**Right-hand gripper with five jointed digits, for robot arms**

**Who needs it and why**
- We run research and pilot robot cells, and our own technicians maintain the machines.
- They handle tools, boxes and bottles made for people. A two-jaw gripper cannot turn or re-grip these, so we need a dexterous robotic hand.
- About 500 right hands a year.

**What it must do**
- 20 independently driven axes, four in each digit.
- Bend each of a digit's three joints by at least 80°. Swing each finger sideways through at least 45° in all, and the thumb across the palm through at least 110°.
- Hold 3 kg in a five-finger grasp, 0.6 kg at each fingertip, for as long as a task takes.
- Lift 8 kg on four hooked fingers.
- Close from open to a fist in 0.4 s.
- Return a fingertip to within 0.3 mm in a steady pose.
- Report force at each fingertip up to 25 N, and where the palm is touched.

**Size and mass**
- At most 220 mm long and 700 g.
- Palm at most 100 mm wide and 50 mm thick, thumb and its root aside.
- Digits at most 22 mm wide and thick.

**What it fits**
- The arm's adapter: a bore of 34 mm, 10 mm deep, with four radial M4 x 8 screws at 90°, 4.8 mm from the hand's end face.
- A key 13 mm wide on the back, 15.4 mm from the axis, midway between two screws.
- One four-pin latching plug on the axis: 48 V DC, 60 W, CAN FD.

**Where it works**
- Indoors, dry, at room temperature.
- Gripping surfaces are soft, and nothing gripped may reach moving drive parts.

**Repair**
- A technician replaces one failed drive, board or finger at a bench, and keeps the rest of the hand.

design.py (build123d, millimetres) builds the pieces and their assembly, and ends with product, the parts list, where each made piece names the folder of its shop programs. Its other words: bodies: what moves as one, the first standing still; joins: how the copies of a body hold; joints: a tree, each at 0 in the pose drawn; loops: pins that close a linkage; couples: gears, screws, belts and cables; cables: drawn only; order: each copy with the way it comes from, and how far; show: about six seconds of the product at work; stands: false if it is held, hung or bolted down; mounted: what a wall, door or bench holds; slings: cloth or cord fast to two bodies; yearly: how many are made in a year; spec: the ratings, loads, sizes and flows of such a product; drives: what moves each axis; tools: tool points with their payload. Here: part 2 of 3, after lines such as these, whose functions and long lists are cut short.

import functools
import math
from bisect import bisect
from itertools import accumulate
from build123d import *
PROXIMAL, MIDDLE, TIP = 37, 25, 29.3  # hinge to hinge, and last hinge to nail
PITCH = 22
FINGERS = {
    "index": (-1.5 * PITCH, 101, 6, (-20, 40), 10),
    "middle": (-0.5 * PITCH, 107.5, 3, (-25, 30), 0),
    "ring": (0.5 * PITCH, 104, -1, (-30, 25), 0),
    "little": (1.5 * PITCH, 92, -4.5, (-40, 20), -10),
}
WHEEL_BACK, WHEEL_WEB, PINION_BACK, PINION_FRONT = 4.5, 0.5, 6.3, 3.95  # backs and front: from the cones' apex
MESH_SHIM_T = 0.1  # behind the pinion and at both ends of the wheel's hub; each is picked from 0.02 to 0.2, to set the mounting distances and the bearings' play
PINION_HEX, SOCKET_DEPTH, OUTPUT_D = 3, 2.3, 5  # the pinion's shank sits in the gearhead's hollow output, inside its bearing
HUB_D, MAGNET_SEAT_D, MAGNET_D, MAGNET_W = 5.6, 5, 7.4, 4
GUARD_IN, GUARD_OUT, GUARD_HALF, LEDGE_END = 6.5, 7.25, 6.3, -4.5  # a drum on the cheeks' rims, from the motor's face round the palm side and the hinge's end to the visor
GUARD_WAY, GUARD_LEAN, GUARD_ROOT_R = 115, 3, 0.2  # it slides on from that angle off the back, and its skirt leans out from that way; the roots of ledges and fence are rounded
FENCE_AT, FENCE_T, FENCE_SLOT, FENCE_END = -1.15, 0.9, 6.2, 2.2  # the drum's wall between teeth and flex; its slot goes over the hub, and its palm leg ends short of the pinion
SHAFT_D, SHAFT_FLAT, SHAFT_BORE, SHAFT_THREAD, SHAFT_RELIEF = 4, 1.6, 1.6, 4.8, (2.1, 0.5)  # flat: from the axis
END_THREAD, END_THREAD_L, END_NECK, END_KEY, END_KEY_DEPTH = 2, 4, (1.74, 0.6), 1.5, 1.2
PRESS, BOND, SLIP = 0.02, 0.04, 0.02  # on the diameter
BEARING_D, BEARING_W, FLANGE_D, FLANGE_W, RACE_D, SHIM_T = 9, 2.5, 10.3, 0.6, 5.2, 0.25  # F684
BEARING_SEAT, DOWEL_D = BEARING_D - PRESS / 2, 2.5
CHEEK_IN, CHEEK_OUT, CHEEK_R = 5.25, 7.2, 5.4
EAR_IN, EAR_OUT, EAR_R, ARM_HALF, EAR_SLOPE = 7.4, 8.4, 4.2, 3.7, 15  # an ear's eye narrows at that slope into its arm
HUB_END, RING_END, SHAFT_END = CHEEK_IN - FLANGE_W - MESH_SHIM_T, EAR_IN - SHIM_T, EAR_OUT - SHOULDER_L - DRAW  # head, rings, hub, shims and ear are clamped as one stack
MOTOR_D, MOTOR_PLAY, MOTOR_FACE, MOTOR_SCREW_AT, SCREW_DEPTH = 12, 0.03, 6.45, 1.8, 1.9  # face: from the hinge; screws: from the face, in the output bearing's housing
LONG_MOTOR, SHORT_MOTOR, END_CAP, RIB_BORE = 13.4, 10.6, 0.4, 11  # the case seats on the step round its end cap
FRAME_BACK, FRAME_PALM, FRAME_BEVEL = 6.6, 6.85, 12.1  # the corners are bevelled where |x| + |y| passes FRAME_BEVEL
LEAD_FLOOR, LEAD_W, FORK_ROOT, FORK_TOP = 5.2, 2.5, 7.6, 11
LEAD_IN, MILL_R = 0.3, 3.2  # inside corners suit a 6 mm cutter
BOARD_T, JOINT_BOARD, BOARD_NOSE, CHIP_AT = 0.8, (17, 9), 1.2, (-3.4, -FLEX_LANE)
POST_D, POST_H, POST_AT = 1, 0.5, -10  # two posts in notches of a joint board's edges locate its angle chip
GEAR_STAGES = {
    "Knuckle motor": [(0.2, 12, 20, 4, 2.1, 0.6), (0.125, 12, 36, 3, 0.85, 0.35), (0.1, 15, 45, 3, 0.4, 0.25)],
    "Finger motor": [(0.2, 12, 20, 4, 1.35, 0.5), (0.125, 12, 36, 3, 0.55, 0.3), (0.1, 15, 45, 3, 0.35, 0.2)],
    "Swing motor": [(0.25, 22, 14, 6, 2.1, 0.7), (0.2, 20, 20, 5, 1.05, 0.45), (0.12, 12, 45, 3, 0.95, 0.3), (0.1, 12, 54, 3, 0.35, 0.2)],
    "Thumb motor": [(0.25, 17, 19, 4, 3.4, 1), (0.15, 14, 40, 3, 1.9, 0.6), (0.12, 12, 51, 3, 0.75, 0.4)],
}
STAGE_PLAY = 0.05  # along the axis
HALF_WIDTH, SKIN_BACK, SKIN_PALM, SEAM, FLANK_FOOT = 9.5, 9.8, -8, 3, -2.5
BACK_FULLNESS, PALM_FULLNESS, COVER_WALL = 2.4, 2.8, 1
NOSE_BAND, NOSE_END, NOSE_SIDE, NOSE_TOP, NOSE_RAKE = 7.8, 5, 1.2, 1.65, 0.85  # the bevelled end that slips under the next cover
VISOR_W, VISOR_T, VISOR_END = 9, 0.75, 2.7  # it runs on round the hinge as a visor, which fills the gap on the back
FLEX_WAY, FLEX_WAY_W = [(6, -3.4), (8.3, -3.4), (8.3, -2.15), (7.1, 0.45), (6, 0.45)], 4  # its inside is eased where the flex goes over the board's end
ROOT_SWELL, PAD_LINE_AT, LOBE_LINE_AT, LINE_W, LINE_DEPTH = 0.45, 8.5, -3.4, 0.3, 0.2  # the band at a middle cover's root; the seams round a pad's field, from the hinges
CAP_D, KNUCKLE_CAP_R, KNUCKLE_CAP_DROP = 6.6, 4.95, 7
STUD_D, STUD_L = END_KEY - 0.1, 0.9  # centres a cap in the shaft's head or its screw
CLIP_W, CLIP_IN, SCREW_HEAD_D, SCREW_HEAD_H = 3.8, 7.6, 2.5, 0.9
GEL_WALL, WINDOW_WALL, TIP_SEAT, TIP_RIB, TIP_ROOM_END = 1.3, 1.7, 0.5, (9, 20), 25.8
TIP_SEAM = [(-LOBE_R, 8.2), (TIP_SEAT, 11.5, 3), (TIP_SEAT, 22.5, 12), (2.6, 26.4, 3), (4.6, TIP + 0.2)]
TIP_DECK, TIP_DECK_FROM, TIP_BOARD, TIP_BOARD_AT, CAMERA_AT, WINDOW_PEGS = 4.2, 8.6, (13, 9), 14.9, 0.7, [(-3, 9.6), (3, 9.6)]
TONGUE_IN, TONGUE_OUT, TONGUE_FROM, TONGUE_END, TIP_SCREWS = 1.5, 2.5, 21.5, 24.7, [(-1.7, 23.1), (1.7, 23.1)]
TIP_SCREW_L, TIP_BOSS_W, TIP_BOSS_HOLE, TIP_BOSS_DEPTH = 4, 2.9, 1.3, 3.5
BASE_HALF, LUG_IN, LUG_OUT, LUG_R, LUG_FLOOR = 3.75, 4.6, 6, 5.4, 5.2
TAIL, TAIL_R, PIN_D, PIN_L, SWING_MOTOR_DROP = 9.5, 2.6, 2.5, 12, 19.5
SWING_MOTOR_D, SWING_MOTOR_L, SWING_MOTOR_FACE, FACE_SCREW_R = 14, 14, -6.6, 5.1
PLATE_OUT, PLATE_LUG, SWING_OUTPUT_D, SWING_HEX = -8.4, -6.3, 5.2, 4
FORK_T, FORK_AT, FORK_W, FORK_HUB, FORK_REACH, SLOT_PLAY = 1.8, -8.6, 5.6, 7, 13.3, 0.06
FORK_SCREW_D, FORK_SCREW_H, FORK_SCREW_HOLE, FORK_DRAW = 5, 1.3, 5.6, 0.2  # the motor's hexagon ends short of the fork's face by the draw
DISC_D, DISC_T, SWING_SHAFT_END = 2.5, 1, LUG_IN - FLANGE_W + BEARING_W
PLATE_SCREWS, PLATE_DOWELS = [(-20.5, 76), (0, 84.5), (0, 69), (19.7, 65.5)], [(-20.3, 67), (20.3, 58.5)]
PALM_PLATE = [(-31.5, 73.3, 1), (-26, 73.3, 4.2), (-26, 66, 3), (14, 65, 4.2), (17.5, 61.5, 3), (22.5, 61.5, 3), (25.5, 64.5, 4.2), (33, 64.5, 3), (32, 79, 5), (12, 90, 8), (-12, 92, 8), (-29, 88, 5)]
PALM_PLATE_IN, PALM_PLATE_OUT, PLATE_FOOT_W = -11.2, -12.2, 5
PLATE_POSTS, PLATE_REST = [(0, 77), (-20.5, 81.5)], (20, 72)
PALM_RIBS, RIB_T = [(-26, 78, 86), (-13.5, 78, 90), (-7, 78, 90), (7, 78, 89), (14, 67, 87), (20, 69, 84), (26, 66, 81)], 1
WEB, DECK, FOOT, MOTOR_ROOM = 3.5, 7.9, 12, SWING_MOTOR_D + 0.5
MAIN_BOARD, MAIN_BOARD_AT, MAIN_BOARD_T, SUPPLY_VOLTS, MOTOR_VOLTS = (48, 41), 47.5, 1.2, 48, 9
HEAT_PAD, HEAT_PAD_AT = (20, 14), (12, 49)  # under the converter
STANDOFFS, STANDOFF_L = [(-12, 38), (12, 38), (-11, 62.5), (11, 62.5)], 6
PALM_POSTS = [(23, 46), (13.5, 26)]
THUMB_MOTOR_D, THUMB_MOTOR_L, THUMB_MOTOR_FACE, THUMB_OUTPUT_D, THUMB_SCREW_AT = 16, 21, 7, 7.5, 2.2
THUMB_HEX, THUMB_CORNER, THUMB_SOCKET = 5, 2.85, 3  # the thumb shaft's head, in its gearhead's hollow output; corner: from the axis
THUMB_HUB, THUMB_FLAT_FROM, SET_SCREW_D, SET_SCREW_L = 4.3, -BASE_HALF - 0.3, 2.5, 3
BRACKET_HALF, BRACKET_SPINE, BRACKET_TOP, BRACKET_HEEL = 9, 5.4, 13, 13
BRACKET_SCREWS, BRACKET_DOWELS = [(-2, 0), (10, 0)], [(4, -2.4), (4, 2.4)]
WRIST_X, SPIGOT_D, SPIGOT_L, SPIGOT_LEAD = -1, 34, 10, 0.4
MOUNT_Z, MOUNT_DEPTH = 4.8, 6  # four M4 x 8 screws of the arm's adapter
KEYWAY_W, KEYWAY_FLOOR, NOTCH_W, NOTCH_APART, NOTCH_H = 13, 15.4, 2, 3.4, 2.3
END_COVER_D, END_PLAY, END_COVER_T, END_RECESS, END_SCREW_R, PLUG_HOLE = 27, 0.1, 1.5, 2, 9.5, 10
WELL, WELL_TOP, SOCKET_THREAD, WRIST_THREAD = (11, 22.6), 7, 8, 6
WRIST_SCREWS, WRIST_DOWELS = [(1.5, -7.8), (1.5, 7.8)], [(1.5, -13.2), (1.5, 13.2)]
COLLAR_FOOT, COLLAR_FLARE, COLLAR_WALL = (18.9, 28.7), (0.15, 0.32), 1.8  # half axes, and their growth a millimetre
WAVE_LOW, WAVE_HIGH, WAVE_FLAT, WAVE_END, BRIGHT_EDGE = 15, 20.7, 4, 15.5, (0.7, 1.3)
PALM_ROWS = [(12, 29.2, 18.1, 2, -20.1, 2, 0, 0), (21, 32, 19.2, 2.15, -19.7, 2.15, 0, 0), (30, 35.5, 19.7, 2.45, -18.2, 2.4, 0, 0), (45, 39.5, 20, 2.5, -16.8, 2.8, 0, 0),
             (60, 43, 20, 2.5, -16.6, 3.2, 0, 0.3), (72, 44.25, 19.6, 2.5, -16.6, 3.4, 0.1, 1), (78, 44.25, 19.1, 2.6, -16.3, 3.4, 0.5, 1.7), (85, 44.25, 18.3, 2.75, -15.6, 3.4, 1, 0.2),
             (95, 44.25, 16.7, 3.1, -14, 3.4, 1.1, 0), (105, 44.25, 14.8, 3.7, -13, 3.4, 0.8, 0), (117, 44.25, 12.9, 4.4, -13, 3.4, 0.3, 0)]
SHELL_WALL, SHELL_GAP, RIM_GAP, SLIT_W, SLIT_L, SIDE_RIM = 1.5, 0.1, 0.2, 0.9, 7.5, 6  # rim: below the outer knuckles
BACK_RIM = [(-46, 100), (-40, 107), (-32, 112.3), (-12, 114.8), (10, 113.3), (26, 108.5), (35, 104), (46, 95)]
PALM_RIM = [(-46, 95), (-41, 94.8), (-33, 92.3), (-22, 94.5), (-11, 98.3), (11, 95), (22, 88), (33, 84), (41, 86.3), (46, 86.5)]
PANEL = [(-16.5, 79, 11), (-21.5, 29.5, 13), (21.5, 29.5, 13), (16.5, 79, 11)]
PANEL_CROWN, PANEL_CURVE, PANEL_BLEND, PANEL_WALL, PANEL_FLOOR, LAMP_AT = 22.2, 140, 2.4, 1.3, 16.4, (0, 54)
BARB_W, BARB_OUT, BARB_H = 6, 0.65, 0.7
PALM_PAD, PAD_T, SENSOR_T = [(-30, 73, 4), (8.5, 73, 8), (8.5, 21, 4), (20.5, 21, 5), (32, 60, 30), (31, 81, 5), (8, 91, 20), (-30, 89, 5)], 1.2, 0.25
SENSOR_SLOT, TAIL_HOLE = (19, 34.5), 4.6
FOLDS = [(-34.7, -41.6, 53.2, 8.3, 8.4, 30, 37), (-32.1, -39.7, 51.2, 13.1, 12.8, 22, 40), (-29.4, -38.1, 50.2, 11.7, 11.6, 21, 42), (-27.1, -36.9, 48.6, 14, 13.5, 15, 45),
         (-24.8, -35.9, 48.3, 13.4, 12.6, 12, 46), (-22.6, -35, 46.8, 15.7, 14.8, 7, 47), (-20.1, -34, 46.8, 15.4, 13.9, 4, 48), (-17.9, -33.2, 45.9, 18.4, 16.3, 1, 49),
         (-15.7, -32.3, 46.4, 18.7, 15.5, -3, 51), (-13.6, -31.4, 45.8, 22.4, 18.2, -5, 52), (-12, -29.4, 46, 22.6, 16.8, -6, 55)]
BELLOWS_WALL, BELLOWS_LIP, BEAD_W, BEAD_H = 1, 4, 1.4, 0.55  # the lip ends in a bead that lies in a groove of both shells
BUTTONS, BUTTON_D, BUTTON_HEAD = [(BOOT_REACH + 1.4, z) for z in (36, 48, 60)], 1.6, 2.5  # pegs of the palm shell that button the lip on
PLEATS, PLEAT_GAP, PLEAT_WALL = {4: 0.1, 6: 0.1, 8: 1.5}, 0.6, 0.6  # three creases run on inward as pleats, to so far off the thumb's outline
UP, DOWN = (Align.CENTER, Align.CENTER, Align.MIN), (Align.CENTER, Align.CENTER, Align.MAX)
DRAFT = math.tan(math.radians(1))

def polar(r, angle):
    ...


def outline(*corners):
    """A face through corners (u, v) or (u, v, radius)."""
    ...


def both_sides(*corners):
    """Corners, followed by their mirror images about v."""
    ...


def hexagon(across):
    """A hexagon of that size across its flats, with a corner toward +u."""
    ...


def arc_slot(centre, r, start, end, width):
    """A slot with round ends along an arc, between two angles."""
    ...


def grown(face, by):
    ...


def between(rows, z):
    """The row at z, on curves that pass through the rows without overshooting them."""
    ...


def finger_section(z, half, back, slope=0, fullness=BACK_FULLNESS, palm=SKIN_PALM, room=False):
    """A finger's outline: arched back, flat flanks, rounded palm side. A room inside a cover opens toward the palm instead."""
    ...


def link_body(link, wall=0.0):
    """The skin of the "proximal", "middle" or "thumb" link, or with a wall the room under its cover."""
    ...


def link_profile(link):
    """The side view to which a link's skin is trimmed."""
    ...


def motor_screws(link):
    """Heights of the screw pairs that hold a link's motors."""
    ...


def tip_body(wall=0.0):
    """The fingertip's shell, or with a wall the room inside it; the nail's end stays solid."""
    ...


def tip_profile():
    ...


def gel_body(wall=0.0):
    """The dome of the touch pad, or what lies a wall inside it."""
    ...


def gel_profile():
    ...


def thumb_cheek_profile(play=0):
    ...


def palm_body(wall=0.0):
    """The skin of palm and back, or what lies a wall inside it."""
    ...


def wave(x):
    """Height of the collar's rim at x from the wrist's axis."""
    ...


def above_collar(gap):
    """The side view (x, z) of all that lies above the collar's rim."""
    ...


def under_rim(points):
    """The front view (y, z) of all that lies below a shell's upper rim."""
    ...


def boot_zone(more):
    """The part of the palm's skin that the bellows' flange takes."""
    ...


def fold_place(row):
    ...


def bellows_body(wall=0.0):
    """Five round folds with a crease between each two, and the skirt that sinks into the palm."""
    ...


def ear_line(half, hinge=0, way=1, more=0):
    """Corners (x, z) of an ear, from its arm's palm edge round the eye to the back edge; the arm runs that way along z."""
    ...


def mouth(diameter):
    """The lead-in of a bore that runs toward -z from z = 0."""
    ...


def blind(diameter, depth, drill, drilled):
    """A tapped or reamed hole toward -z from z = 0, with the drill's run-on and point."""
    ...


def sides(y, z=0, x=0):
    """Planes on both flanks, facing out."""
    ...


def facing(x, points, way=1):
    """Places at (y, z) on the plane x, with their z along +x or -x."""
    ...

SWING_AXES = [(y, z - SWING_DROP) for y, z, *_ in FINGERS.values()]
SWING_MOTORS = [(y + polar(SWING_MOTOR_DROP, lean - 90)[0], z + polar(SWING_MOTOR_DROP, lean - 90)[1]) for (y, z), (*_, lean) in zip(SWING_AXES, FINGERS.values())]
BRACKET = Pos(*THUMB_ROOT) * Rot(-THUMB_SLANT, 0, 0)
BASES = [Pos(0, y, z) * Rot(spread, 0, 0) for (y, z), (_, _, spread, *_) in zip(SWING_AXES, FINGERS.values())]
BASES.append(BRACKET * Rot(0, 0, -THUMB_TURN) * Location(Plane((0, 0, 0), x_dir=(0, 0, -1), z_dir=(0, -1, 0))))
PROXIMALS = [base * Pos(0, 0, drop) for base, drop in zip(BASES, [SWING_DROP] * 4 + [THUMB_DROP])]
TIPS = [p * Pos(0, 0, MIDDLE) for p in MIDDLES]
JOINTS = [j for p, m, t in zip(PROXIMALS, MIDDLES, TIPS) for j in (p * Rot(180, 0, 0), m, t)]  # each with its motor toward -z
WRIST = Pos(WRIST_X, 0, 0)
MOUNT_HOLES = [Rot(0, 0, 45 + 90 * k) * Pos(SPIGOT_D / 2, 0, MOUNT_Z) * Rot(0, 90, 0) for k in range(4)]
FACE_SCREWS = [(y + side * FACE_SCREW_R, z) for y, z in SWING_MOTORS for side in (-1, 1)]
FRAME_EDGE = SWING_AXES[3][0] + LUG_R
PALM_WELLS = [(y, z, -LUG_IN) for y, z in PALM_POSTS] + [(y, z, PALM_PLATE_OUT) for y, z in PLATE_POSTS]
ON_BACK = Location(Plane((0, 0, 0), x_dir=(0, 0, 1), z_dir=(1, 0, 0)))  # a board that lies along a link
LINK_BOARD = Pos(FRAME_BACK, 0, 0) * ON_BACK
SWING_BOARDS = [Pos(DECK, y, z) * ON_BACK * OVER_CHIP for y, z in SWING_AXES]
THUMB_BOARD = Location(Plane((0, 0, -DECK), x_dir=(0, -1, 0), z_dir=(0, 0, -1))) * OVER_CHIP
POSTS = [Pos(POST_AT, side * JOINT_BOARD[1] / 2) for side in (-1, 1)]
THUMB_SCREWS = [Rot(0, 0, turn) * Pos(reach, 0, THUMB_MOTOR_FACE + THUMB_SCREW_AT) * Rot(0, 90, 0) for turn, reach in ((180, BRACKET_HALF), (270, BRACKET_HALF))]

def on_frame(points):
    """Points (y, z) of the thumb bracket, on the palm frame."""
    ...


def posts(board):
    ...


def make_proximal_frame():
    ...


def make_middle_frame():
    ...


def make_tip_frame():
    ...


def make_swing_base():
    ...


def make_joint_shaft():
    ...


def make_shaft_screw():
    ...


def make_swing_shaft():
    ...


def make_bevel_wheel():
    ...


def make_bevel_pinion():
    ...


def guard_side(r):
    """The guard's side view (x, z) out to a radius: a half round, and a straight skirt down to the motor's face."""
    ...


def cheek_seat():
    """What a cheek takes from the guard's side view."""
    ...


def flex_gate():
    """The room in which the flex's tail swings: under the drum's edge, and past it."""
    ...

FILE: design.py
def make_gear_guard():
    """Closes a joint's palm side and end over wheel, pinion, magnet and flex loop, at every angle; it takes what bears on the crease, and its fence keeps the flex off the teeth."""
    far, half = GUARD_OUT + 0.2, FENCE_SLOT / 2
    slanted = Rot(0, 180 - GUARD_WAY, 0)  # its x points along the slot
    fence = Plane.XZ * outline((-far, -far), (FENCE_END, -far), (FENCE_END, -half - FENCE_END * DRAFT), (-half, -half + half * DRAFT, half - 0.1),
                               (-half, half - half * DRAFT, half - 0.1), (far, half + far * DRAFT), (far, far), (-far, far))
    wedge = outline(*((x, FENCE_AT + y) for y, x in both_sides((FENCE_T / 2, -far), (FENCE_T / 2 - 1.1 * far * DRAFT, far))))
    with BuildPart() as guard:
        extrude(Plane.XZ * guard_side(GUARD_OUT), amount=GUARD_HALF, both=True)
        extrude(Plane.XZ * guard_side(GUARD_IN), amount=CHEEK_IN + 0.05, both=True, mode=Mode.SUBTRACT)
        with BuildPart():
            with BuildSketch(Plane.XZ):
                add(guard_side((GUARD_IN + GUARD_OUT) / 2))
                Circle(GUARD_IN)
            extrude(amount=3)
            add(slanted * (Solid.extrude(fence, (0, -3, 0)) & Solid.extrude(Pos(0, 0, -far) * wedge, (0, 0, 2 * far))), mode=Mode.INTERSECT)
        inner_wall = guard.faces().filter_by(lambda face: 2 * FENCE_T < face.bounding_box().size.Y < 2 * CHEEK_IN + 1)
        fillet(inner_wall.edges().filter_by(Axis.Y, reverse=True), GUARD_ROOT_R)
        for side in (-1, 1):
            extrude(Plane.XZ.offset(side * (CHEEK_IN - 0.05)) * cheek_seat(), amount=2, dir=(0, -side, 0), mode=Mode.SUBTRACT)
        add(flex_gate(), mode=Mode.SUBTRACT)
    return guard.part


def make_swing_fork():
    slot = (PIN_D + SLOT_PLAY) / 2
    with BuildPart() as fork:
        with BuildSketch():
            add(outline(*both_sides((FORK_HUB / 2, -FORK_HUB / 2, FORK_HUB / 2), (FORK_HUB / 2, 2, 5), (FORK_W / 2, 7), (FORK_W / 2, FORK_REACH, 1), (slot, FORK_REACH, 0.4), (slot, SWING_MOTOR_DROP - TAIL - slot - 0.4, slot))))
            add(Rot(0, 0, 90) * hexagon(SWING_HEX + BOND), mode=Mode.SUBTRACT)
        extrude(amount=FORK_T)
    return fork.part


# ---- Palm frame and wrist ----
def lug_line():
    """Corners (y, z) of the four bearing lugs, from the little finger to the index."""
    lug = both_sides((LUG_R, -LUG_FLOOR, 2.1), (LUG_R, LUG_R, LUG_R))
    return [(y + u, z + v, r) for y, z in SWING_AXES[::-1] for u, v, r in lug][1:-1]


def make_palm_frame():
    wide, index = FRAME_EDGE + 1.2, SWING_AXES[0][1]
    with BuildPart() as frame:
        with BuildSketch(Plane.YZ.offset(-LUG_IN)):
            add(outline((-15.5, FOOT), (-4.8, FOOT), (-4.8, 25, 4.8), (4.8, 25, 4.8), (4.8, FOOT), (15.5, FOOT), (15.5, 17, 3), (27.5, 44, 10), (FRAME_EDGE, 56, 8),
                        *lug_line(), (-FRAME_EDGE, index - 2, 3), (-wide, index - 5, 3), (-wide, 64, 8), (-28, 55, 5), (-28, 29, 4), (-15.5, 16.5, MILL_R)))
            with Locations(*SWING_AXES):
                Circle(BEARING_SEAT / 2, mode=Mode.SUBTRACT)
            with Locations(*SWING_MOTORS):
                Circle(MOTOR_ROOM / 2, mode=Mode.SUBTRACT)
        extrude(amount=LUG_IN + DECK)
        with BuildSketch(Plane.YZ.offset(WEB)):  # room for the thumb drive
            add(outline((-45, 16), (-13.5, 16, 4.2), (-4, 28.2, 4.2), (2, 30, 4.2), (8, 42, 4.2), (3, 60, 4.2), (-18, 60, 4.2), (-24, 61.4, 4.2), (-45, 61.4)))
        extrude(amount=-10, mode=Mode.SUBTRACT)
        with BuildSketch(Plane.YZ.offset(LUG_IN)):  # rooms for the swing bases
            for (y, z), (*_, lean) in zip(SWING_AXES, FINGERS.values()):
                left, right = y - 8.4 + 0.16 * lean, y + 8.4 + 0.16 * lean
                add(outline((left - 8 * (lean > 0), z + 8), (left - 8 * (lean > 0), z - 14, 2.1), (right + 8 * (lean < 0), z - 14, 2.1), (right + 8 * (lean < 0), z + 8)))
        extrude(amount=-10, mode=Mode.SUBTRACT)
        with BuildSketch(Plane.YZ.offset(LUG_OUT)):  # the back is relieved round the boards' seats
            with Locations((0, 60)):
                Rectangle(100, 120)
            with Locations(*STANDOFFS):
                Circle(2.6, mode=Mode.SUBTRACT)
            with Locations(*((y + CHIP_AT[1], z - 8.6) for y, z in SWING_AXES)):
                RectangleRounded(JOINT_BOARD[1] + 2 * POST_D, 6, 1, mode=Mode.SUBTRACT)
        extrude(amount=5, mode=Mode.SUBTRACT)
        for board in SWING_BOARDS:
            add(posts(board))
        with Locations(*facing(LUG_IN, SWING_AXES, -1)):
            add(mouth(BEARING_SEAT), mode=Mode.SUBTRACT)
        with Locations(*facing(0, PLATE_SCREWS + PALM_POSTS + STANDOFFS)):
            Hole(1)
        with Locations(*facing(0, on_frame(BRACKET_DOWELS))):
            Hole(DOWEL_D / 2)
        with Locations(*facing(0, PLATE_DOWELS)):
            Hole((DOWEL_D - PRESS) / 2)
        with Locations(*facing(LUG_OUT, on_frame(BRACKET_SCREWS))):
            CounterSinkHole(1.1, 2.25, counter_sink_angle=90)
        with Locations(*(WRIST * Pos(x, y, FOOT) * Rot(180, 0, 0) for x, y in WRIST_SCREWS)):
            add(blind(3, WRIST_THREAD, 2.5, WRIST_THREAD + 1.2), mode=Mode.SUBTRACT)
        with Locations(*(WRIST * Pos(x, y, FOOT) for x, y in WRIST_DOWELS)):
            add(blind(DOWEL_D, 3, DOWEL_D - 0.2, 3.5), rotation=(180, 0, 0), mode=Mode.SUBTRACT)
    return frame.part


def make_swing_plate():
    wide, index, little = FRAME_EDGE + 1.2, SWING_AXES[0][1], SWING_AXES[3][1]
    with BuildPart() as plate:
        with BuildSketch(Plane.YZ.offset(PLATE_OUT)):
            add(outline((FRAME_EDGE - 0.1, 52.5, 8), (wide, little - 9, 6), (FRAME_EDGE, little - 3, 4), *lug_line(), (-FRAME_EDGE, index - 3, 4), (-wide, index - 9, 6),
                        (0.1 - FRAME_EDGE, 61.4, 8), (-19, 62, 4), (13, 63.5, 4), (17.5, 52.5, 4)))
            with Locations(*SWING_AXES):
                Circle(BEARING_SEAT / 2, mode=Mode.SUBTRACT)
            with Locations(*SWING_MOTORS):
                Circle(SWING_OUTPUT_D / 2 + 0.3, mode=Mode.SUBTRACT)
            with Locations(*PLATE_DOWELS):
                Circle(DOWEL_D / 2, mode=Mode.SUBTRACT)
            with Locations(*PLATE_SCREWS):
                Circle(1.1, mode=Mode.SUBTRACT)
            for (y, z), (*_, reach, _) in zip(SWING_AXES, FINGERS.values()):  # slots for the drive pins
                add(arc_slot((y, z), TAIL, reach[0] - 91, reach[1] - 89, PIN_D + 0.7), mode=Mode.SUBTRACT)
        extrude(amount=-LUG_IN - PLATE_OUT)
        with BuildSketch(Plane.YZ.offset(PLATE_LUG)):  # the lugs are thinned for the folded fingers
            with Locations(*((y, z + 2.5) for y, z in SWING_AXES)):
                RectangleRounded(14, 14, MILL_R)
        extrude(amount=-5, mode=Mode.SUBTRACT)
        with Locations(*facing(SWING_MOTOR_FACE, SWING_MOTORS)):
            Cylinder(SWING_MOTOR_D / 2, 5, align=UP, mode=Mode.SUBTRACT)
        for axes, seat in ((SWING_AXES, BEARING_SEAT), (SWING_MOTORS, SWING_MOTOR_D)):
            with Locations(*facing(-LUG_IN, axes)):
                add(mouth(seat), mode=Mode.SUBTRACT)
        with Locations(*facing(PLATE_OUT, FACE_SCREWS, -1)):
            CounterBoreHole(1.7 / 2, 1.4, SCREW_HEAD_H)
    return plate.part


def make_palm_plate():
    with BuildPart() as plate:
        with BuildSketch(Plane.YZ.offset(PALM_PLATE_OUT)):
            add(outline(*PALM_PLATE))
            with Locations(*SWING_MOTORS[1:3]):
                Circle(FORK_SCREW_HOLE / 2, mode=Mode.SUBTRACT)
        extrude(amount=PALM_PLATE_IN - PALM_PLATE_OUT)
        with BuildSketch(Plane.YZ.offset(PALM_PLATE_IN)):
            for start, end in ((PLATE_SCREWS[0], PLATE_POSTS[1]), PLATE_SCREWS[1:3], (PLATE_SCREWS[3], PLATE_REST)):
                SlotArc(Edge.make_line(start, end), PLATE_FOOT_W)
        extrude(amount=PLATE_OUT - PALM_PLATE_IN)
        with Locations(*facing(PALM_PLATE_OUT, PLATE_SCREWS, -1)):
            CounterSinkHole(1.1, 2.25, counter_sink_angle=90)
        with Locations(*facing(PALM_PLATE_OUT, PLATE_POSTS, -1)):
            Hole(1)
    return plate.part


def make_thumb_bracket():
    half, heel = BRACKET_HALF, BRACKET_HEEL
    with BuildPart() as bracket:
        with BuildSketch(Plane.XY.offset(LUG_IN)):
            add(outline((half, -half), (half, heel), (-half, heel, 7), (-half, -half, 6)))
        extrude(amount=BRACKET_TOP - LUG_IN)
        with BuildSketch(Plane.XY.offset(-DECK)):
            add(outline((half, -LUG_R), (half, heel), (-7, heel, 5), (-7, 4, 4), (-LUG_R, 0), (-LUG_R, -LUG_R, LUG_R)))
        extrude(amount=DECK + LUG_IN)
        with Locations((BRACKET_SPINE - 20, 0, 0)):
            Box(40, 40, 2 * LUG_IN, mode=Mode.SUBTRACT)
        with Locations((0, 5.5 - 20, -LUG_OUT)):
            Box(40, 40, 5, align=DOWN, mode=Mode.SUBTRACT)
        add(posts(THUMB_BOARD))
        Hole(BEARING_SEAT / 2)
        with Locations(Pos(0, 0, -LUG_IN), Pos(0, 0, LUG_IN) * Rot(180, 0, 0)):
            add(mouth(BEARING_SEAT), mode=Mode.SUBTRACT)
        with Locations((0, 0, THUMB_MOTOR_FACE)):
            Cylinder(THUMB_MOTOR_D / 2, 20, align=UP, mode=Mode.SUBTRACT)
        with Locations((0, 0, BRACKET_TOP)):
            add(mouth(THUMB_MOTOR_D), mode=Mode.SUBTRACT)
        with Locations(*facing(half, BRACKET_SCREWS)):
            Hole(1, 5)
        with Locations(*facing(half, BRACKET_DOWELS)):
            Hole((DOWEL_D - PRESS) / 2, 5)
        with Locations(*THUMB_SCREWS):
            Hole(1.7 / 2, 2)
    return bracket.part


def make_wrist_spigot():
    with BuildPart() as spigot:
        Cylinder(SPIGOT_D / 2, SPIGOT_L, align=UP)
        chamfer(spigot.edges().group_by(Axis.Z)[0], SPIGOT_LEAD)
        Cylinder((END_COVER_D + END_PLAY) / 2, END_RECESS, align=UP, mode=Mode.SUBTRACT)
        with BuildSketch():
            SlotOverall(WELL[1], WELL[0], rotation=90)
        extrude(amount=WELL_TOP, mode=Mode.SUBTRACT)
        with BuildSketch():
            with Locations((KEYWAY_FLOOR + 3, 0)):
                RectangleRounded(6, KEYWAY_W, 1.6)
        extrude(amount=SPIGOT_L, mode=Mode.SUBTRACT)
        with BuildSketch():
            with PolarLocations(SPIGOT_D / 2, 6, 30):
                with Locations((0, -NOTCH_APART / 2), (0, NOTCH_APART / 2)):
                    SlotOverall(4, NOTCH_W)
        extrude(amount=NOTCH_H, mode=Mode.SUBTRACT)
        with Locations(*MOUNT_HOLES):
            add(blind(4, MOUNT_DEPTH, 3.3, MOUNT_DEPTH + 1.2), mode=Mode.SUBTRACT)
        Hole(SOCKET_THREAD / 2, 20)
        with Locations(*WRIST_SCREWS):
            Hole(1.7, 20)
        with Locations(*((x, y, SPIGOT_L) for x, y in WRIST_DOWELS)):
            add(blind(DOWEL_D - PRESS, 3.9, DOWEL_D - 0.2, 4.5), mode=Mode.SUBTRACT)
        with Locations((-END_SCREW_R, 0), (END_SCREW_R, 0)):
            Hole(1, 20)
    return spigot.part


def make_end_cover():
    with BuildPart() as cover:
        Cylinder(END_COVER_D / 2, END_COVER_T, align=UP)
        Hole(PLUG_HOLE / 2)
        with Locations(*(Pos(side * END_SCREW_R, 0) * Rot(180, 0, 0) for side in (-1, 1))):
            CounterSinkHole(1.1, 2.25, counter_sink_angle=90)
    return cover.part


def collar_ring(inset, level=None, drop=0):
    """A ring of the collar: level, or following its wavy rim."""
    points = []
    for k in range(48):
        c, s = polar(1, 7.5 * k)
        z = level or wave(COLLAR_FOOT[0] * c) - drop
        thick, wide = (foot + flare * (z - SPIGOT_L) * (inset < COLLAR_WALL) - inset for foot, flare in zip(COLLAR_FOOT, COLLAR_FLARE))
        points.append((thick * c, wide * s, z))
    return Wire([Edge.make_spline(points, periodic=True, parameters=list(range(49)))])

def make_collar():
    with BuildPart() as collar:
        add(Solid.make_loft([collar_ring(0, SPIGOT_L), collar_ring(0, drop=BRIGHT_EDGE[1]), collar_ring(BRIGHT_EDGE[0]), collar_ring(COLLAR_WALL), collar_ring(COLLAR_WALL, FOOT)], ruled=True))
        Hole(PLUG_HOLE / 2, 20)
        with Locations(*WRIST_SCREWS):
            Hole(1.7, 20)
        with Locations(*WRIST_DOWELS):
            Hole(DOWEL_D / 2, 20)
    return collar.part


# ---- Finger covers ----
def flex_way(hinge):
    return hinge * Solid.extrude(Plane.XZ * outline(*FLEX_WAY), (0, FLEX_WAY_W, 0))


def visor(link):
    """The crown of a cover's nose, swept on round the outer hinge."""
    crown = Face(finger_section(0, HALF_WIDTH - NOSE_SIDE, SKIN_BACK - NOSE_TOP + 0.1))
    strip = (crown - Pos(-VISOR_T, 0) * crown) & outline((0, -VISOR_W / 2), (SKIN_BACK, -VISOR_W / 2), (SKIN_BACK, VISOR_W / 2), (0, VISOR_W / 2))
    swept = Solid.revolve(strip.face(), 30, Axis((0, 0, 0), (0, -1, 0)))
    end = Plane.YZ * outline(*both_sides((VISOR_W / 2 - 0.1, -1), (VISOR_W / 2 - 0.1, VISOR_END, 1)))
    return Pos(0, 0, MIDDLE if link == "middle" else PROXIMAL) * (swept & Solid.extrude(end, (SKIN_BACK, 0, 0)))


def link_cover(link):
    ramp = [(-2.4, CHEEK_OUT + SCREW_HEAD_H), (-1.55, CLIP_IN + 0.04)]  # lifts the clip over the screw's head
    clip = outline(*ramp, (FRAME_BEVEL - CLIP_IN + 0.05, CLIP_IN - 0.04), (FRAME_BACK, FRAME_BEVEL - FRAME_BACK + 0.05), (FRAME_BACK, 5.2), (8.7, 5.1), (7.3, 7.2), (4.5, 8.9), (SEAM + 0.02, 8.8), (SEAM + 0.02, 8.47), (-2.4, 8.4))
    with BuildPart() as cover:
        add(link_body(link))
        extrude(Plane.XZ * link_profile(link), amount=12, both=True, mode=Mode.INTERSECT)
        add(link_body(link, COVER_WALL), mode=Mode.SUBTRACT)
        split(bisect_by=Plane.YZ.offset(SEAM + 0.02), keep=Keep.TOP)
        add([flex_way(hinge) for hinge in ([Pos(0, 0, MIDDLE)] if link == "middle" else [Rot(180, 0, 0), Pos(0, 0, PROXIMAL)])], mode=Mode.SUBTRACT)
        add(visor(link))
        for z in motor_screws(link):  # clips that snap over the motor screws' bevelled heads, and pull off them again
            tab = Solid.extrude(Pos(0, 0, z - CLIP_W) * clip, (0, 0, 2 * CLIP_W)) & Solid.extrude(Plane.XZ * outline((-2.3, z - CLIP_W / 2 + 0.2, 1.2), (10, z - CLIP_W / 2), (10, z + CLIP_W / 2), (-2.3, z + CLIP_W / 2 - 0.2, 1.2)), (0, 12, 0))
            add([tab, tab.mirror(Plane.XZ)])
            with Locations(Pos(0, 0, z) * Rot(90, 0, 0)):
                Hole(SCREW_HEAD_D / 2)
    return cover.part


def make_proximal_cover():
    return link_cover("proximal")


def make_middle_cover():
    return link_cover("middle")


def pad_room(link):
    """What a link's frame, fork and clips take from its pad."""
    bevel = FRAME_BEVEL + 0.05
    channel = lambda half: outline(*((x, y) for y, x in both_sides((bevel - FRAME_PALM, -FRAME_PALM), (half, half - bevel), (half, 12))))
    room = Solid.extrude(Pos(0, 0, -12) * channel(CHEEK_OUT + 0.05), (0, 0, 60))
    for z in motor_screws(link):
        room = room.fuse(Solid.make_box(14.6, 2 * EAR_OUT + 0.2, CLIP_W + 0.3, Plane((-2.6, -EAR_OUT - 0.1, z - CLIP_W / 2 - 0.15))))
    return room.fuse(Solid.extrude(Pos(0, 0, -12) * channel(EAR_OUT + 0.05), (0, 0, 12.1 + FORK_TOP))) if link == "middle" else room


def pad_lines(link):
    """The fine seams that run round a pad near each end, and turn into the cover's edge."""
    start, end = (LOBE_LINE_AT, MIDDLE - PAD_LINE_AT) if link == "middle" else (PAD_LINE_AT, PROXIMAL - PAD_LINE_AT)
    field = lambda more: outline((-12, start - more), (SEAM + 0.3 + more, start - more, 2.8 + more), (SEAM + 0.3 + more, end + more, 2.8 + more), (-12, end + more))
    floor = Solid.extrude(Face(finger_section(-8, HALF_WIDTH - LINE_DEPTH, SKIN_BACK, palm=SKIN_PALM + LINE_DEPTH)), (0, 0, 50))
    return Solid.extrude(Plane.XZ.offset(-12) * (field(LINE_W / 2) - field(-LINE_W / 2)), (0, -24, 0)) - floor


def link_pad(link):
    with BuildPart() as pad:
        add(link_body(link))
        extrude(Plane.XZ * link_profile(link), amount=12, both=True, mode=Mode.INTERSECT)
        split(bisect_by=Plane.YZ.offset(SEAM - 0.08), keep=Keep.BOTTOM)
        add(pad_room(link), mode=Mode.SUBTRACT)
        add(pad_lines(link), mode=Mode.SUBTRACT)
    return pad.part


def make_proximal_pad():
    return link_pad("proximal")


def make_middle_pad():
    return link_pad("middle")


def sleeve_room():
    """The thumb link's frame, boards, flex and screw heads, as the sleeve's core."""
    bevel = FRAME_BEVEL + 0.05
    section = outline(*((x, y) for y, x in both_sides((bevel - FRAME_PALM, -FRAME_PALM), (CHEEK_OUT, CHEEK_OUT - bevel), (CHEEK_OUT, 5), (4, 9.5))))
    room = Solid.extrude(section, (0, 0, PROXIMAL + 7.5)) & link_body("thumb", COVER_WALL)
    return room.fuse(flex_way(Pos(0, 0, PROXIMAL)), *(Solid.make_cylinder(SCREW_HEAD_D / 2 + 0.05, 2 * (CHEEK_OUT + SCREW_HEAD_H), Plane((0, -CHEEK_OUT - SCREW_HEAD_H, z), z_dir=(0, 1, 0))) for z in motor_screws("thumb")[1:]))


def make_thumb_sleeve():
    with BuildPart() as sleeve:
        add(link_body("thumb"))
        extrude(Plane.XZ * link_profile("thumb"), amount=12, both=True, mode=Mode.INTERSECT)
        split(bisect_by=Plane.XY.offset(12.5), keep=Keep.TOP)
        add(sleeve_room(), mode=Mode.SUBTRACT)
    return sleeve.part


def tip_boss_holes():
    return [place * Solid.make_cone(TIP_BOSS_HOLE / 2 + 0.02, TIP_BOSS_HOLE / 2 - 0.02, TIP_BOSS_DEPTH) for place in facing(TONGUE_OUT, TIP_SCREWS)]


def tip_shell(thumb):
    seat = outline((TIP_DECK, 4.75), (TIP_DECK, 5.55), (SKIN_BACK, 5.65), (SKIN_BACK, 4.65))
    with BuildPart() as shell:
        add(tip_body())
        extrude(Plane.XZ * tip_profile(), amount=12, both=True, mode=Mode.INTERSECT)
        add(tip_body(COVER_WALL), mode=Mode.SUBTRACT)
        ends = outline((TIP_DECK, TIP_RIB[0]), (SKIN_BACK, TIP_RIB[0] - 0.2), (SKIN_BACK, TIP_RIB[1] + 0.2), (TIP_DECK, TIP_RIB[1]))
        rib = Solid.extrude(seat, (0, 0, TIP)) & Solid.extrude(Plane.XZ * ends, (0, HALF_WIDTH, 0)) & tip_body(COVER_WALL / 2)  # bedded on the frame's deck
        add([rib, rib.mirror(Plane.XZ)])
        with BuildSketch(Plane.YZ.offset(TONGUE_OUT), mode=Mode.PRIVATE) as foot:  # the screws' boss
            SlotArc(Edge.make_line(*TIP_SCREWS), TIP_BOSS_W)
        add(extrude(foot.sketch, SKIN_BACK, taper=-0.6, mode=Mode.PRIVATE) & tip_body(COVER_WALL / 2))
        add(tip_boss_holes(), mode=Mode.SUBTRACT)
        if thumb:
            extrude(Plane.XZ * thumb_cheek_profile(0.1), amount=12, both=True, mode=Mode.SUBTRACT)
        else:
            with Locations(Rot(90, 0, 0)):
                Hole(CAP_D / 2)
    return shell.part


def make_tip_shell():
    return tip_shell(False)


def make_thumb_tip_shell():
    return tip_shell(True)


def make_thumb_cheek_left():
    with BuildPart() as cheek:
        add(tip_body())
        extrude(Plane.XZ * (tip_profile() & thumb_cheek_profile()), amount=12, dir=(0, 1, 0), mode=Mode.INTERSECT)
        split(bisect_by=Plane.XZ.offset(-EAR_OUT), keep=Keep.BOTTOM)
        with Locations(sides(EAR_OUT)[1]):
            Cylinder(STUD_D / 2, STUD_L, align=DOWN)
    return cheek.part


def make_thumb_cheek_right():
    with BuildPart() as cheek:
        add(make_thumb_cheek_left())
        mirror(about=Plane.XZ, mode=Mode.REPLACE)
    return cheek.part


def make_pivot_cap():
    with BuildPart() as cap:
        Cylinder(CAP_D / 2 - 0.1, HALF_WIDTH - EAR_OUT, align=UP)
        chamfer(cap.edges().group_by(Axis.Z)[-1], 0.2)
        Cylinder(STUD_D / 2, STUD_L, align=DOWN)
        chamfer(cap.edges().group_by(Axis.Z)[0], 0.2)
    return cap.part


def make_knuckle_cap():
    r, arm = KNUCKLE_CAP_R, BASE_HALF + 0.05
    with BuildPart() as cap:
        with BuildSketch(Plane.XY.offset(EAR_IN + 0.1 - EAR_OUT)):
            add(outline(*both_sides((r, -KNUCKLE_CAP_DROP), (r, r, r))))
        extrude(amount=HALF_WIDTH - EAR_IN - 0.2)
        chamfer(cap.edges().group_by(Axis.Z)[-1].sort_by(Axis.Y)[1:], 0.6)
        with BuildSketch():
            add(outline((-arm, -10), *ear_line(BASE_HALF, 0, -1, arm - BASE_HALF), (arm, -10)))  # hugs the fork's ear
        extrude(amount=-2, mode=Mode.SUBTRACT)
        Cylinder(STUD_D / 2, STUD_L, align=DOWN)
        chamfer(cap.edges().group_by(Axis.Z)[0], 0.2)
    return cap.part


def window_body(wall, start, top):
    """The dome a wall inside the gel, from a drafted end at z = start and up to x = top."""
    side = outline((top, start), (top, TIP), (top - 15, TIP), (top - 15, start + 15 * DRAFT))
    return gel_body(wall) & Solid.extrude(Plane.XZ.offset(-12) * side, (0, -24, 0))


def window_room():
    return window_body(GEL_WALL + WINDOW_WALL, 11, SEAM)


def make_tip_window():
    with BuildPart() as window:
        add(window_body(GEL_WALL, TIP_SEAM[0][1] + 0.1, TIP_SEAT))
        add(window_room(), mode=Mode.SUBTRACT)
        with Locations(*facing(TIP_SEAT, WINDOW_PEGS)):
            Cylinder(0.76, 2, align=UP)
    return window.part


def make_tip_gel():
    with BuildPart() as gel:
        add(gel_body())
        extrude(Plane.XZ * gel_profile(), amount=12, both=True, mode=Mode.INTERSECT)
        add(gel_body(GEL_WALL), mode=Mode.SUBTRACT)
    return gel.part


# ---- Palm covers ----
def panel_outline(more=0):
    return outline(*((y + more * math.copysign(1, y), z + more * math.copysign(1, z - 50), r + more) for y, z, r in PANEL))


def side_rims():
    """The slanted cuts that lower the back shell's rim beside the outer knuckles."""
    cut = outline((-5, 0), (5, 0, 2), (20, 23), (20, 45), (-5, 45))
    return [Solid.extrude(Pos(0, y + math.copysign(14, y), z - SIDE_RIM) * (Plane.XZ * cut), (-12, -math.copysign(40, y), 0)) for y, z, *_ in (FINGERS["index"], FINGERS["little"])]


def slits():
    return [Solid.make_box(SLIT_W, 12, 30, Plane((-SLIT_W / 2, y + math.copysign(PITCH / 2, y) - 6, z - SIDE_RIM - SLIT_L))) for y, z, *_ in (FINGERS["index"], FINGERS["little"])]


def knuckle_rooms():
    """What the outer fingers take from the shells' walls."""
    return [PROXIMALS[d] * Solid.extrude(Face(finger_section(-KNUCKLE_CAP_DROP - 0.5, HALF_WIDTH + 0.15, SKIN_BACK + 0.15)), (0, 0, 25)) for d in (0, 3)]


def bead(play=0):
    return palm_body(SHELL_WALL - BEAD_H - play / 2) & (boot_zone(BELLOWS_LIP + play) - boot_zone(BELLOWS_LIP - BEAD_W - play))


def button_places():
    """The buttons' axes, on the lip's inner face."""
    return [facing(between(PALM_ROWS, z)[4] + SHELL_WALL + BELLOWS_WALL + 0.2, [(y, z)])[0] for y, z in BUTTONS]


def back_room():
    return palm_body(SHELL_WALL).cut(Solid.extrude(Plane.YZ.offset(PANEL_FLOOR - PANEL_WALL) * panel_outline(PANEL_WALL), (10, 0, 0)))


def panel_ends():
    """The middles of the panel's upper and lower edge, with z outward."""
    return [Pos(PANEL_FLOOR, 0, PANEL[0][1]), Pos(PANEL_FLOOR, 0, PANEL[1][1]) * Rot(180, 0, 0)]


def barb_windows():
    """The core opens these from inside, through the floor and the wall of the panel's recess."""
    levels = [(Plane.YZ.offset(x) * outline(*both_sides((BARB_W / 2 + more, -0.2 - more), (BARB_W / 2 + more, 1.8 + more)))).outer_wire() for x, more in ((-PANEL_WALL - 0.5, 0.4), (BARB_H + 0.4, 0.25))]
    return [end * Solid.make_loft(levels) for end in panel_ends()]


def make_back_shell():
    with BuildPart() as shell:
        add(palm_body())
        split(bisect_by=Plane.YZ.offset(SHELL_GAP / 2), keep=Keep.TOP)
        extrude(Plane.XZ * above_collar(RIM_GAP), amount=60, both=True, mode=Mode.INTERSECT)
        add(back_room(), mode=Mode.SUBTRACT)
        extrude(Plane.YZ * under_rim(BACK_RIM), amount=30, both=True, mode=Mode.INTERSECT)
        add([*side_rims(), boot_zone(SHELL_GAP), *slits()], mode=Mode.SUBTRACT)
        add(bead(SHELL_GAP), mode=Mode.SUBTRACT)
        add(knuckle_rooms(), mode=Mode.SUBTRACT)
        extrude(Plane.YZ.offset(PANEL_FLOOR) * panel_outline(0.15), amount=10, taper=-1.5, mode=Mode.SUBTRACT)
        add(barb_windows(), mode=Mode.SUBTRACT)
        with Locations(*facing(PANEL_FLOOR, STANDOFFS)):
            Hole(1.1, 3)
        with Locations(*facing(PANEL_FLOOR, [LAMP_AT])):  # the status lamp shines through here
            Hole(4, 3)
    return shell.part


def panel_body(wall=0.0):
    levels = [(PANEL_FLOOR - wall, 0), (PANEL_CROWN + 0.2 - wall, -0.3)]
    walls = Solid.make_loft([(Plane.YZ.offset(x) * panel_outline(more - wall)).outer_wire() for x, more in levels], ruled=True)
    body = (walls & Solid.make_cylinder(PANEL_CURVE - wall, 100, Plane((PANEL_CROWN - PANEL_CURVE, 0, 0), x_dir=(-1, 0, 0)))).solid()
    return body.fillet(PANEL_BLEND - wall, body.faces().sort_by(Axis.X)[-1].edges())


def make_back_panel():
    with BuildPart() as panel:
        add(panel_body())
        add(panel_body(PANEL_WALL), mode=Mode.SUBTRACT)
        for end in panel_ends():  # barbs, ramped both ways so that a pick lifts the panel off the screws beneath it
            extrude(end * (Plane.XZ * outline((0, -0.5), (2 * BARB_H, -0.5), (BARB_H, BARB_OUT), (0, 0.05))), amount=BARB_W / 2, both=True)
    return panel.part


def palm_room():
    """The room inside the palm shell, less its screw wells and ribs."""
    wells = [Solid.make_cone(3.2, 3.6, 18, Plane((x, y, z), z_dir=(-1, 0, 0))) for y, z, x in PALM_WELLS]
    tops = [Plane.YZ.offset(PALM_PLATE_OUT) * outline((y - RIB_T / 2, start), (y + RIB_T / 2, start), (y + RIB_T / 2, end), (y - RIB_T / 2, end)) for y, start, end in PALM_RIBS]
    return palm_body(SHELL_WALL).cut(*wells, *(Solid.extrude_taper(-top, (-5, 0, 0), -1) for top in tops))


def palm_wells():
    return [Solid.make_cone(2.1, 2.45, 18, Plane((x - 1.4, y, z), z_dir=(-1, 0, 0))).fuse(Solid.make_cylinder(1.1, 3, Plane((x, y, z), z_dir=(-1, 0, 0)))) for y, z, x in PALM_WELLS]


def make_palm_shell():
    with BuildPart() as shell:
        add(palm_body())
        split(bisect_by=Plane.YZ.offset(-SHELL_GAP / 2), keep=Keep.BOTTOM)
        extrude(Plane.XZ * above_collar(RIM_GAP), amount=60, both=True, mode=Mode.INTERSECT)
        add(palm_room(), mode=Mode.SUBTRACT)
        extrude(Plane.YZ * under_rim(PALM_RIM), amount=30, both=True, mode=Mode.INTERSECT)
        add([boot_zone(SHELL_GAP), *slits(), *palm_wells()], mode=Mode.SUBTRACT)
        add(bead(SHELL_GAP), mode=Mode.SUBTRACT)
        with Locations(*button_places()):
            Cylinder(BUTTON_D / 2, BELLOWS_WALL + 1, align=DOWN)
            Cone(BUTTON_HEAD / 2, BUTTON_D / 2 - 0.2, 0.8, align=UP)
        add(knuckle_rooms(), mode=Mode.SUBTRACT)
        with Locations(*facing(-16, [SENSOR_SLOT])):  # for the touch array's tail and its plug
            Hole(TAIL_HOLE / 2, 4)
    return shell.part


def palm_patch(inner, outer, more=0):
    with BuildPart() as patch:
        with BuildSketch(Plane.YZ.offset(-8)):
            add(grown(outline(*PALM_PAD), more) if more else outline(*PALM_PAD))
        extrude(amount=-20)
        add(palm_body(-outer), mode=Mode.INTERSECT)
        add(palm_body(-inner), mode=Mode.SUBTRACT)
        add(palm_wells(), mode=Mode.SUBTRACT)  # the shell's screws stay in reach
    return patch.part


def make_palm_pad():
    return palm_patch(SENSOR_T + 0.04, SENSOR_T + PAD_T)


def make_palm_sensor():
    return palm_patch(0.02, SENSOR_T + 0.02, -0.5)


def boot_outside():
    with BuildPart() as boot:
        add(palm_body())
        add(boot_zone(0), mode=Mode.INTERSECT)
        add(palm_body(SHELL_WALL + 0.1) & boot_zone(BELLOWS_LIP))  # lip behind the shells
        add(bead())
        extrude(Plane.XZ * above_collar(RIM_GAP), amount=60, both=True, mode=Mode.INTERSECT)
        add(bellows_body())
    return boot.part


def round_thumb(more, start, end):
    """The thumb's outline, so much larger, between two heights over its knuckle."""
    return PROXIMALS[4] * Solid.extrude(Face(finger_section(start, HALF_WIDTH + more, SKIN_BACK + more, palm=SKIN_PALM - more)), (0, 0, end - start))


def pleats(wall):
    """The gap in each pleat, or with a wall the whole pleat."""
    half, more = PLEAT_GAP / 2 + wall, -0.4 if wall else 2
    for k, off in PLEATS.items():
        high, wide = FOLDS[k][3:5]
        disc = Solid.extrude(Face(Wire([Edge.make_ellipse(wide + more, high + more, Plane.YZ.offset(-half))])), (2 * half, 0, 0))
        yield fold_place(FOLDS[k]) * disc - round_thumb(off + PLEAT_WALL - wall, -25, 25)


def bellows_room():
    return bellows_body(BELLOWS_WALL).cut(*pleats(PLEAT_WALL))


def make_thumb_bellows():
    with BuildPart() as boot:
        add(boot_outside())
        add(palm_body(SHELL_WALL + BELLOWS_WALL), mode=Mode.SUBTRACT)
        add(bellows_room(), mode=Mode.SUBTRACT)
        add(list(pleats(0)), mode=Mode.SUBTRACT)
        add(round_thumb(0, 12, 27), mode=Mode.SUBTRACT)
        with Locations(*button_places()):
            Hole(BUTTON_D / 2, BELLOWS_WALL + 0.6)
    return boot.part


# ---- Boards ----
def make_joint_board():
    with BuildPart() as board:
        with BuildSketch():
            with Locations((-BOARD_NOSE - JOINT_BOARD[0] / 2, 0)):
                RectangleRounded(*JOINT_BOARD, 1.2)
            with Locations(*POSTS):
                Circle(POST_D / 2 + 0.05, mode=Mode.SUBTRACT)
        extrude(amount=BOARD_T)
    return board.part


def make_tip_board():
    with BuildPart() as board:
        with BuildSketch():
            RectangleRounded(*TIP_BOARD, 1.2)
        extrude(amount=BOARD_T)
    return board.part


def make_main_board():
    with BuildPart() as board:
        with BuildSketch():
            RectangleRounded(*MAIN_BOARD, 3)
            with Locations(*((y, z - MAIN_BOARD_AT) for y, z in STANDOFFS)):
                Circle(1.1, mode=Mode.SUBTRACT)
        extrude(amount=MAIN_BOARD_T)
    return board.part


# ---- Bought parts ----
def gearmotor(name, diameter, length, output_d, holes, socket=SOCKET_DEPTH):
    """Case of a brushless planetary gearmotor; its front face lies on z = 0, and the screws go into the housing of its output bearing. A seam parts gearhead and motor."""
    bearing_end, stages = socket + 0.4, sum(face + carrier + STAGE_PLAY for *_, face, carrier in GEAR_STAGES[name])
    with BuildPart() as case:
        with BuildSketch(Plane.XZ):
            r, joint, bore, step = (diameter - MOTOR_PLAY) / 2, -bearing_end - stages, output_d / 2 + 0.05, END_CAP - length
            add(outline((bore, 0), (r - 0.2, 0), (r, -0.2), (r, joint + 0.2), (r - 0.2, joint), (r, joint - 0.2), (r, step + 0.15), (r - 0.15, step), (r - 0.55, step), (r - 0.85, -length),
                        (0, -length), (0, -bearing_end), (bore, -bearing_end)))
        revolve(axis=Axis.Z)
        with Locations(*holes):
            Hole(0.8, SCREW_DEPTH + 0.6)
    return case.part


def hollow_output(diameter, across, depth):
    """The hub of a gearhead's last planet carrier, with a hexagon socket."""
    proud = MOTOR_FACE - PINION_BACK - MESH_SHIM_T
    with BuildPart() as hub:
        with Locations((0, 0, proud)):
            Cylinder(diameter / 2, proud + depth + 0.3, align=DOWN)
        with BuildSketch(Plane.XY.offset(proud)):
            add(hexagon(across))
        extrude(amount=-depth, mode=Mode.SUBTRACT)
    return hub.part


def make_swing_motor_shaft():
    shoulder = SWING_MOTOR_FACE - FORK_AT
    with BuildPart() as shaft:
        with Locations((0, 0, shoulder)):
            Cylinder(SWING_OUTPUT_D / 2, shoulder + SOCKET_DEPTH + 0.3, align=DOWN)
        extrude(hexagon(SWING_HEX), amount=shoulder + FORK_T - FORK_DRAW)
        with Locations((0, 0, shoulder + FORK_T)):
            Hole(END_THREAD / 2, END_THREAD_L + 1)
    return shaft.part


SIDE_HOLES = sides(MOTOR_D / 2, -MOTOR_SCREW_AT)
FACE_HOLES = [Pos(side * FACE_SCREW_R, 0, 0) for side in (-1, 1)]
THUMB_HOLES = [Rot(180, 0, 0) * Pos(0, 0, -THUMB_MOTOR_FACE) * place * Pos(0, 0, THUMB_MOTOR_D / 2 - BRACKET_HALF) for place in THUMB_SCREWS]


def make_knuckle_motor():
    return gearmotor("Knuckle motor", MOTOR_D, LONG_MOTOR, OUTPUT_D, SIDE_HOLES)


def make_finger_motor():
    return gearmotor("Finger motor", MOTOR_D, SHORT_MOTOR, OUTPUT_D, SIDE_HOLES)


def make_swing_motor():
    return gearmotor("Swing motor", SWING_MOTOR_D, SWING_MOTOR_L, SWING_OUTPUT_D, FACE_HOLES)


def make_thumb_motor():
    return gearmotor("Thumb motor", THUMB_MOTOR_D, THUMB_MOTOR_L, THUMB_OUTPUT_D, THUMB_HOLES, THUMB_SOCKET)


def make_bearing_outer():
    with BuildPart() as ring:
        Cylinder(BEARING_D / 2, BEARING_W - FLANGE_W, align=UP)
        chamfer(ring.edges().group_by(Axis.Z)[-1], 0.15)
        Cylinder(FLANGE_D / 2, FLANGE_W, align=DOWN)
        Hole(RACE_D / 2 + 0.05)
    return ring.part


def make_bearing_inner():
    with BuildPart() as ring:
        with Locations((0, 0, -FLANGE_W)):
            Cylinder(RACE_D / 2, BEARING_W, align=UP)
        Hole(SHAFT_D / 2)
    return ring.part


def ring_shim(thickness):
    with BuildPart() as shim:
        Cylinder(2.5, thickness, align=UP)
        Hole(SHAFT_D / 2 + 0.025)
    return shim.part


def make_ring_magnet():
    with BuildPart() as magnet:
        Cylinder(MAGNET_D / 2, MAGNET_W, align=UP)
        Hole((MAGNET_SEAT_D + BOND) / 2)
    return magnet.part


def make_disc_magnet():
    with BuildPart() as magnet:
        Cylinder(DISC_D / 2, DISC_T, align=UP)
    return magnet.part


def make_camera():
    with BuildPart() as camera:
        Box(3.6, 3.6, 2.2, align=DOWN)
        Cylinder(1.4, 3.2, align=DOWN)
    return camera.part


def make_socket():
    with BuildPart() as socket:
        with BuildSketch(Plane.XZ):
            add(outline((0, -2), (2.6, -2), (2.6, -6), (3.6, -6), (3.6, -1.2), (4.7, -1.2), (4.7, 0), (SOCKET_THREAD / 2, 0), (SOCKET_THREAD / 2, 4), (3, 4), (3, 7), (0, 7)))
        revolve(axis=Axis.Z)
        with Locations((2.4, 0, -2)):
            Box(0.8, 1, 4, align=DOWN)  # key
        with Locations((0, 0, -2)):
            with PolarLocations(1.3, 4, 45):
                Cylinder(0.35, 3, align=DOWN)
    return socket.part


def make_standoff():
    with BuildPart() as standoff:
        with BuildSketch():
            RegularPolygon(2, 6, major_radius=False)
        extrude(amount=STANDOFF_L)
        Cylinder(1, 4, align=DOWN)
        with Locations((0, 0, STANDOFF_L)):
            Hole(1, 4.5)
    return standoff.part


def cap_screw(thread, length, head, height, key, bevel=0):
    with BuildPart() as screw:
        Cylinder(head / 2, height, align=UP)
        if bevel:
            chamfer(screw.edges().group_by(Axis.Z)[-1], bevel)
        Cylinder(thread / 2, length, align=DOWN)
        with BuildSketch(Plane.XY.offset(height)):
            RegularPolygon(key / 2, 6, major_radius=False)
        extrude(amount=-0.55 * height, mode=Mode.SUBTRACT)
    return screw.part


def make_fork_screw():
    """A button head on a flange; the key's socket ends well above the shank."""
    with BuildPart() as screw:
        add(cap_screw(END_THREAD, END_THREAD_L, 3.5, FORK_SCREW_H, 1.3, 0.6))
        Cylinder(FORK_SCREW_D / 2, 0.5, align=UP)
    return screw.part

def make_set_screw():
    with BuildPart() as screw:
        Cylinder(SET_SCREW_D / 2, SET_SCREW_L, align=DOWN)
        chamfer(screw.edges().group_by(Axis.Z)[0], 0.3)
        extrude(hexagon(1.3), amount=-1.2, mode=Mode.SUBTRACT)
    return screw.part


def make_heat_pad():
    with BuildPart() as pad:
        Box(*HEAT_PAD, DECK - LUG_OUT, align=UP)
    return pad.part


def countersunk_screw(length):
    with BuildPart() as screw:
        Cone(1, 2.24, 1.24, align=DOWN)
        Cylinder(1, length, align=DOWN)
        with BuildSketch():
            RegularPolygon(0.65, 6, major_radius=False)
        extrude(amount=-0.8, mode=Mode.SUBTRACT)
    return screw.part


def dowel(diameter, length):
    with BuildPart() as pin:
        Cylinder(diameter / 2, length, align=UP)
        chamfer(pin.edges().filter_by(GeomType.CIRCLE), diameter / 10)
    return pin.part


def fork_angle(k):
    """How far a swing fork leans, with its slot on the drive pin."""
    pin = (BASES[k] * Pos(0, 0, -TAIL)).position
    return math.degrees(math.atan2(pin.Y - SWING_MOTORS[k][0], pin.Z - SWING_MOTORS[k][1]))


ALONG_HINGE = Rot(-90, 0, 0)
FORKS = [place * Rot(0, 0, fork_angle(k)) for k, place in enumerate(facing(SWING_MOTOR_FACE, SWING_MOTORS, -1))]
JOINT_BOARDS = [*(j * LINK_BOARD for j in JOINTS), *SWING_BOARDS, BRACKET * THUMB_BOARD]
TIP_BOARDS = [place * Pos(TIP_DECK, 0, TIP_BOARD_AT) * ON_BACK for place in TIPS]
MAIN_BOARD_PLACE = facing(DECK, [(0, MAIN_BOARD_AT)])[0]
BEARINGS = [j * side for j in JOINTS for side in sides(CHEEK_IN)]
BEARINGS += [facing(way * LUG_IN, [axis], way)[0] for axis in SWING_AXES for way in (1, -1)]
BEARINGS += [BRACKET * Rot(turn, 0, 0) * Pos(0, 0, LUG_IN) for turn in (180, 0)]
SHIMS = [base * facing(way * BASE_HALF, [(0, 0)], way)[0] for base in BASES for way in (1, -1)] + [j * sides(RING_END)[1] for j in JOINTS]
MESH_SHIMS = [j * place for j in JOINTS for place in (Pos(0, 0, -PINION_BACK - MESH_SHIM_T), *sides(HUB_END))]
THUMB_SHAFT = BASES[4] * Location(Plane((0, 0, 0), x_dir=(0, -1, 0), z_dir=(1, 0, 0)))
MOTOR_FACES = [j * Pos(0, 0, -MOTOR_FACE) for j in JOINTS]
THUMB_DRIVE = BRACKET * Pos(0, 0, THUMB_MOTOR_FACE) * Rot(180, 0, 0)

if __name__ == "__main__":
    knuckle_motor, finger_motor, swing_motor = make_knuckle_motor(), make_finger_motor(), make_swing_motor()
    joint_output, swing_output = hollow_output(OUTPUT_D, PINION_HEX, SOCKET_DEPTH), make_swing_motor_shaft()
    shaft_screw, fork_screw, tip_screw, mesh_shim = make_shaft_screw(), make_fork_screw(), cap_screw(1.6, TIP_SCREW_L, 2.8, SCREW_HEAD_H, 0.9, 0.3), ring_shim(MESH_SHIM_T)
    proximal_frame, middle_frame, tip_frame, swing_base, swing_fork = make_proximal_frame(), make_middle_frame(), make_tip_frame(), make_swing_base(), make_swing_fork()
    joint_shaft, swing_shaft, wheel, pinion, guard = make_joint_shaft(), make_swing_shaft(), make_bevel_wheel(), make_bevel_pinion(), make_gear_guard()
    outer_ring, inner_ring, shim, ring_magnet, disc_magnet = make_bearing_outer(), make_bearing_inner(), ring_shim(SHIM_T), make_ring_magnet(), make_disc_magnet()
    proximal_cover, middle_cover, proximal_pad, middle_pad = make_proximal_cover(), make_middle_cover(), make_proximal_pad(), make_middle_pad()
    shell, window, gel, pivot_cap, knuckle_cap = make_tip_shell(), make_tip_window(), make_tip_gel(), make_pivot_cap(), make_knuckle_cap()
    joint_board, tip_board, camera, standoff = make_joint_board(), make_tip_board(), make_camera(), make_standoff()
    motor_screw, shell_screw, wrist_screw = cap_screw(1.6, 3, SCREW_HEAD_D, SCREW_HEAD_H, 0.9, 0.4), cap_screw(2, 5, 3.8, 2, 1.5), cap_screw(3, 10, 5.5, 3, 2.5)
    long_screw, short_screw, drive_pin, pin = countersunk_screw(12), countersunk_screw(6), dowel(PIN_D, PIN_L), dowel(DOWEL_D, 6)
    assembly = Compound(children=[
        Pos() * make_palm_frame(),  # Palm frame-1
        Pos() * make_swing_plate(),  # Swing plate-1
        Pos() * make_palm_plate(),  # Palm plate-1
        BRACKET * make_thumb_bracket(),  # Thumb bracket-1
        WRIST * make_wrist_spigot(),  # Wrist spigot-1
        WRIST * make_collar(),  # Collar-1
        WRIST * Pos(0, 0, END_RECESS - END_COVER_T) * make_end_cover(),  # End cover-1
        WRIST * Pos(0, 0, WELL_TOP) * make_socket(),  # Wrist socket-1
        Pos() * make_back_shell(),  # Back shell-1
        Pos() * make_back_panel(),  # Back panel-1
        Pos() * make_palm_shell(),  # Palm shell-1
        Pos() * make_palm_sensor(),  # Palm sensor-1
        Pos() * make_palm_pad(),  # Palm pad-1
        Pos() * make_thumb_bellows(),  # Thumb bellows-1
        MAIN_BOARD_PLACE * make_main_board(),  # Main board-1
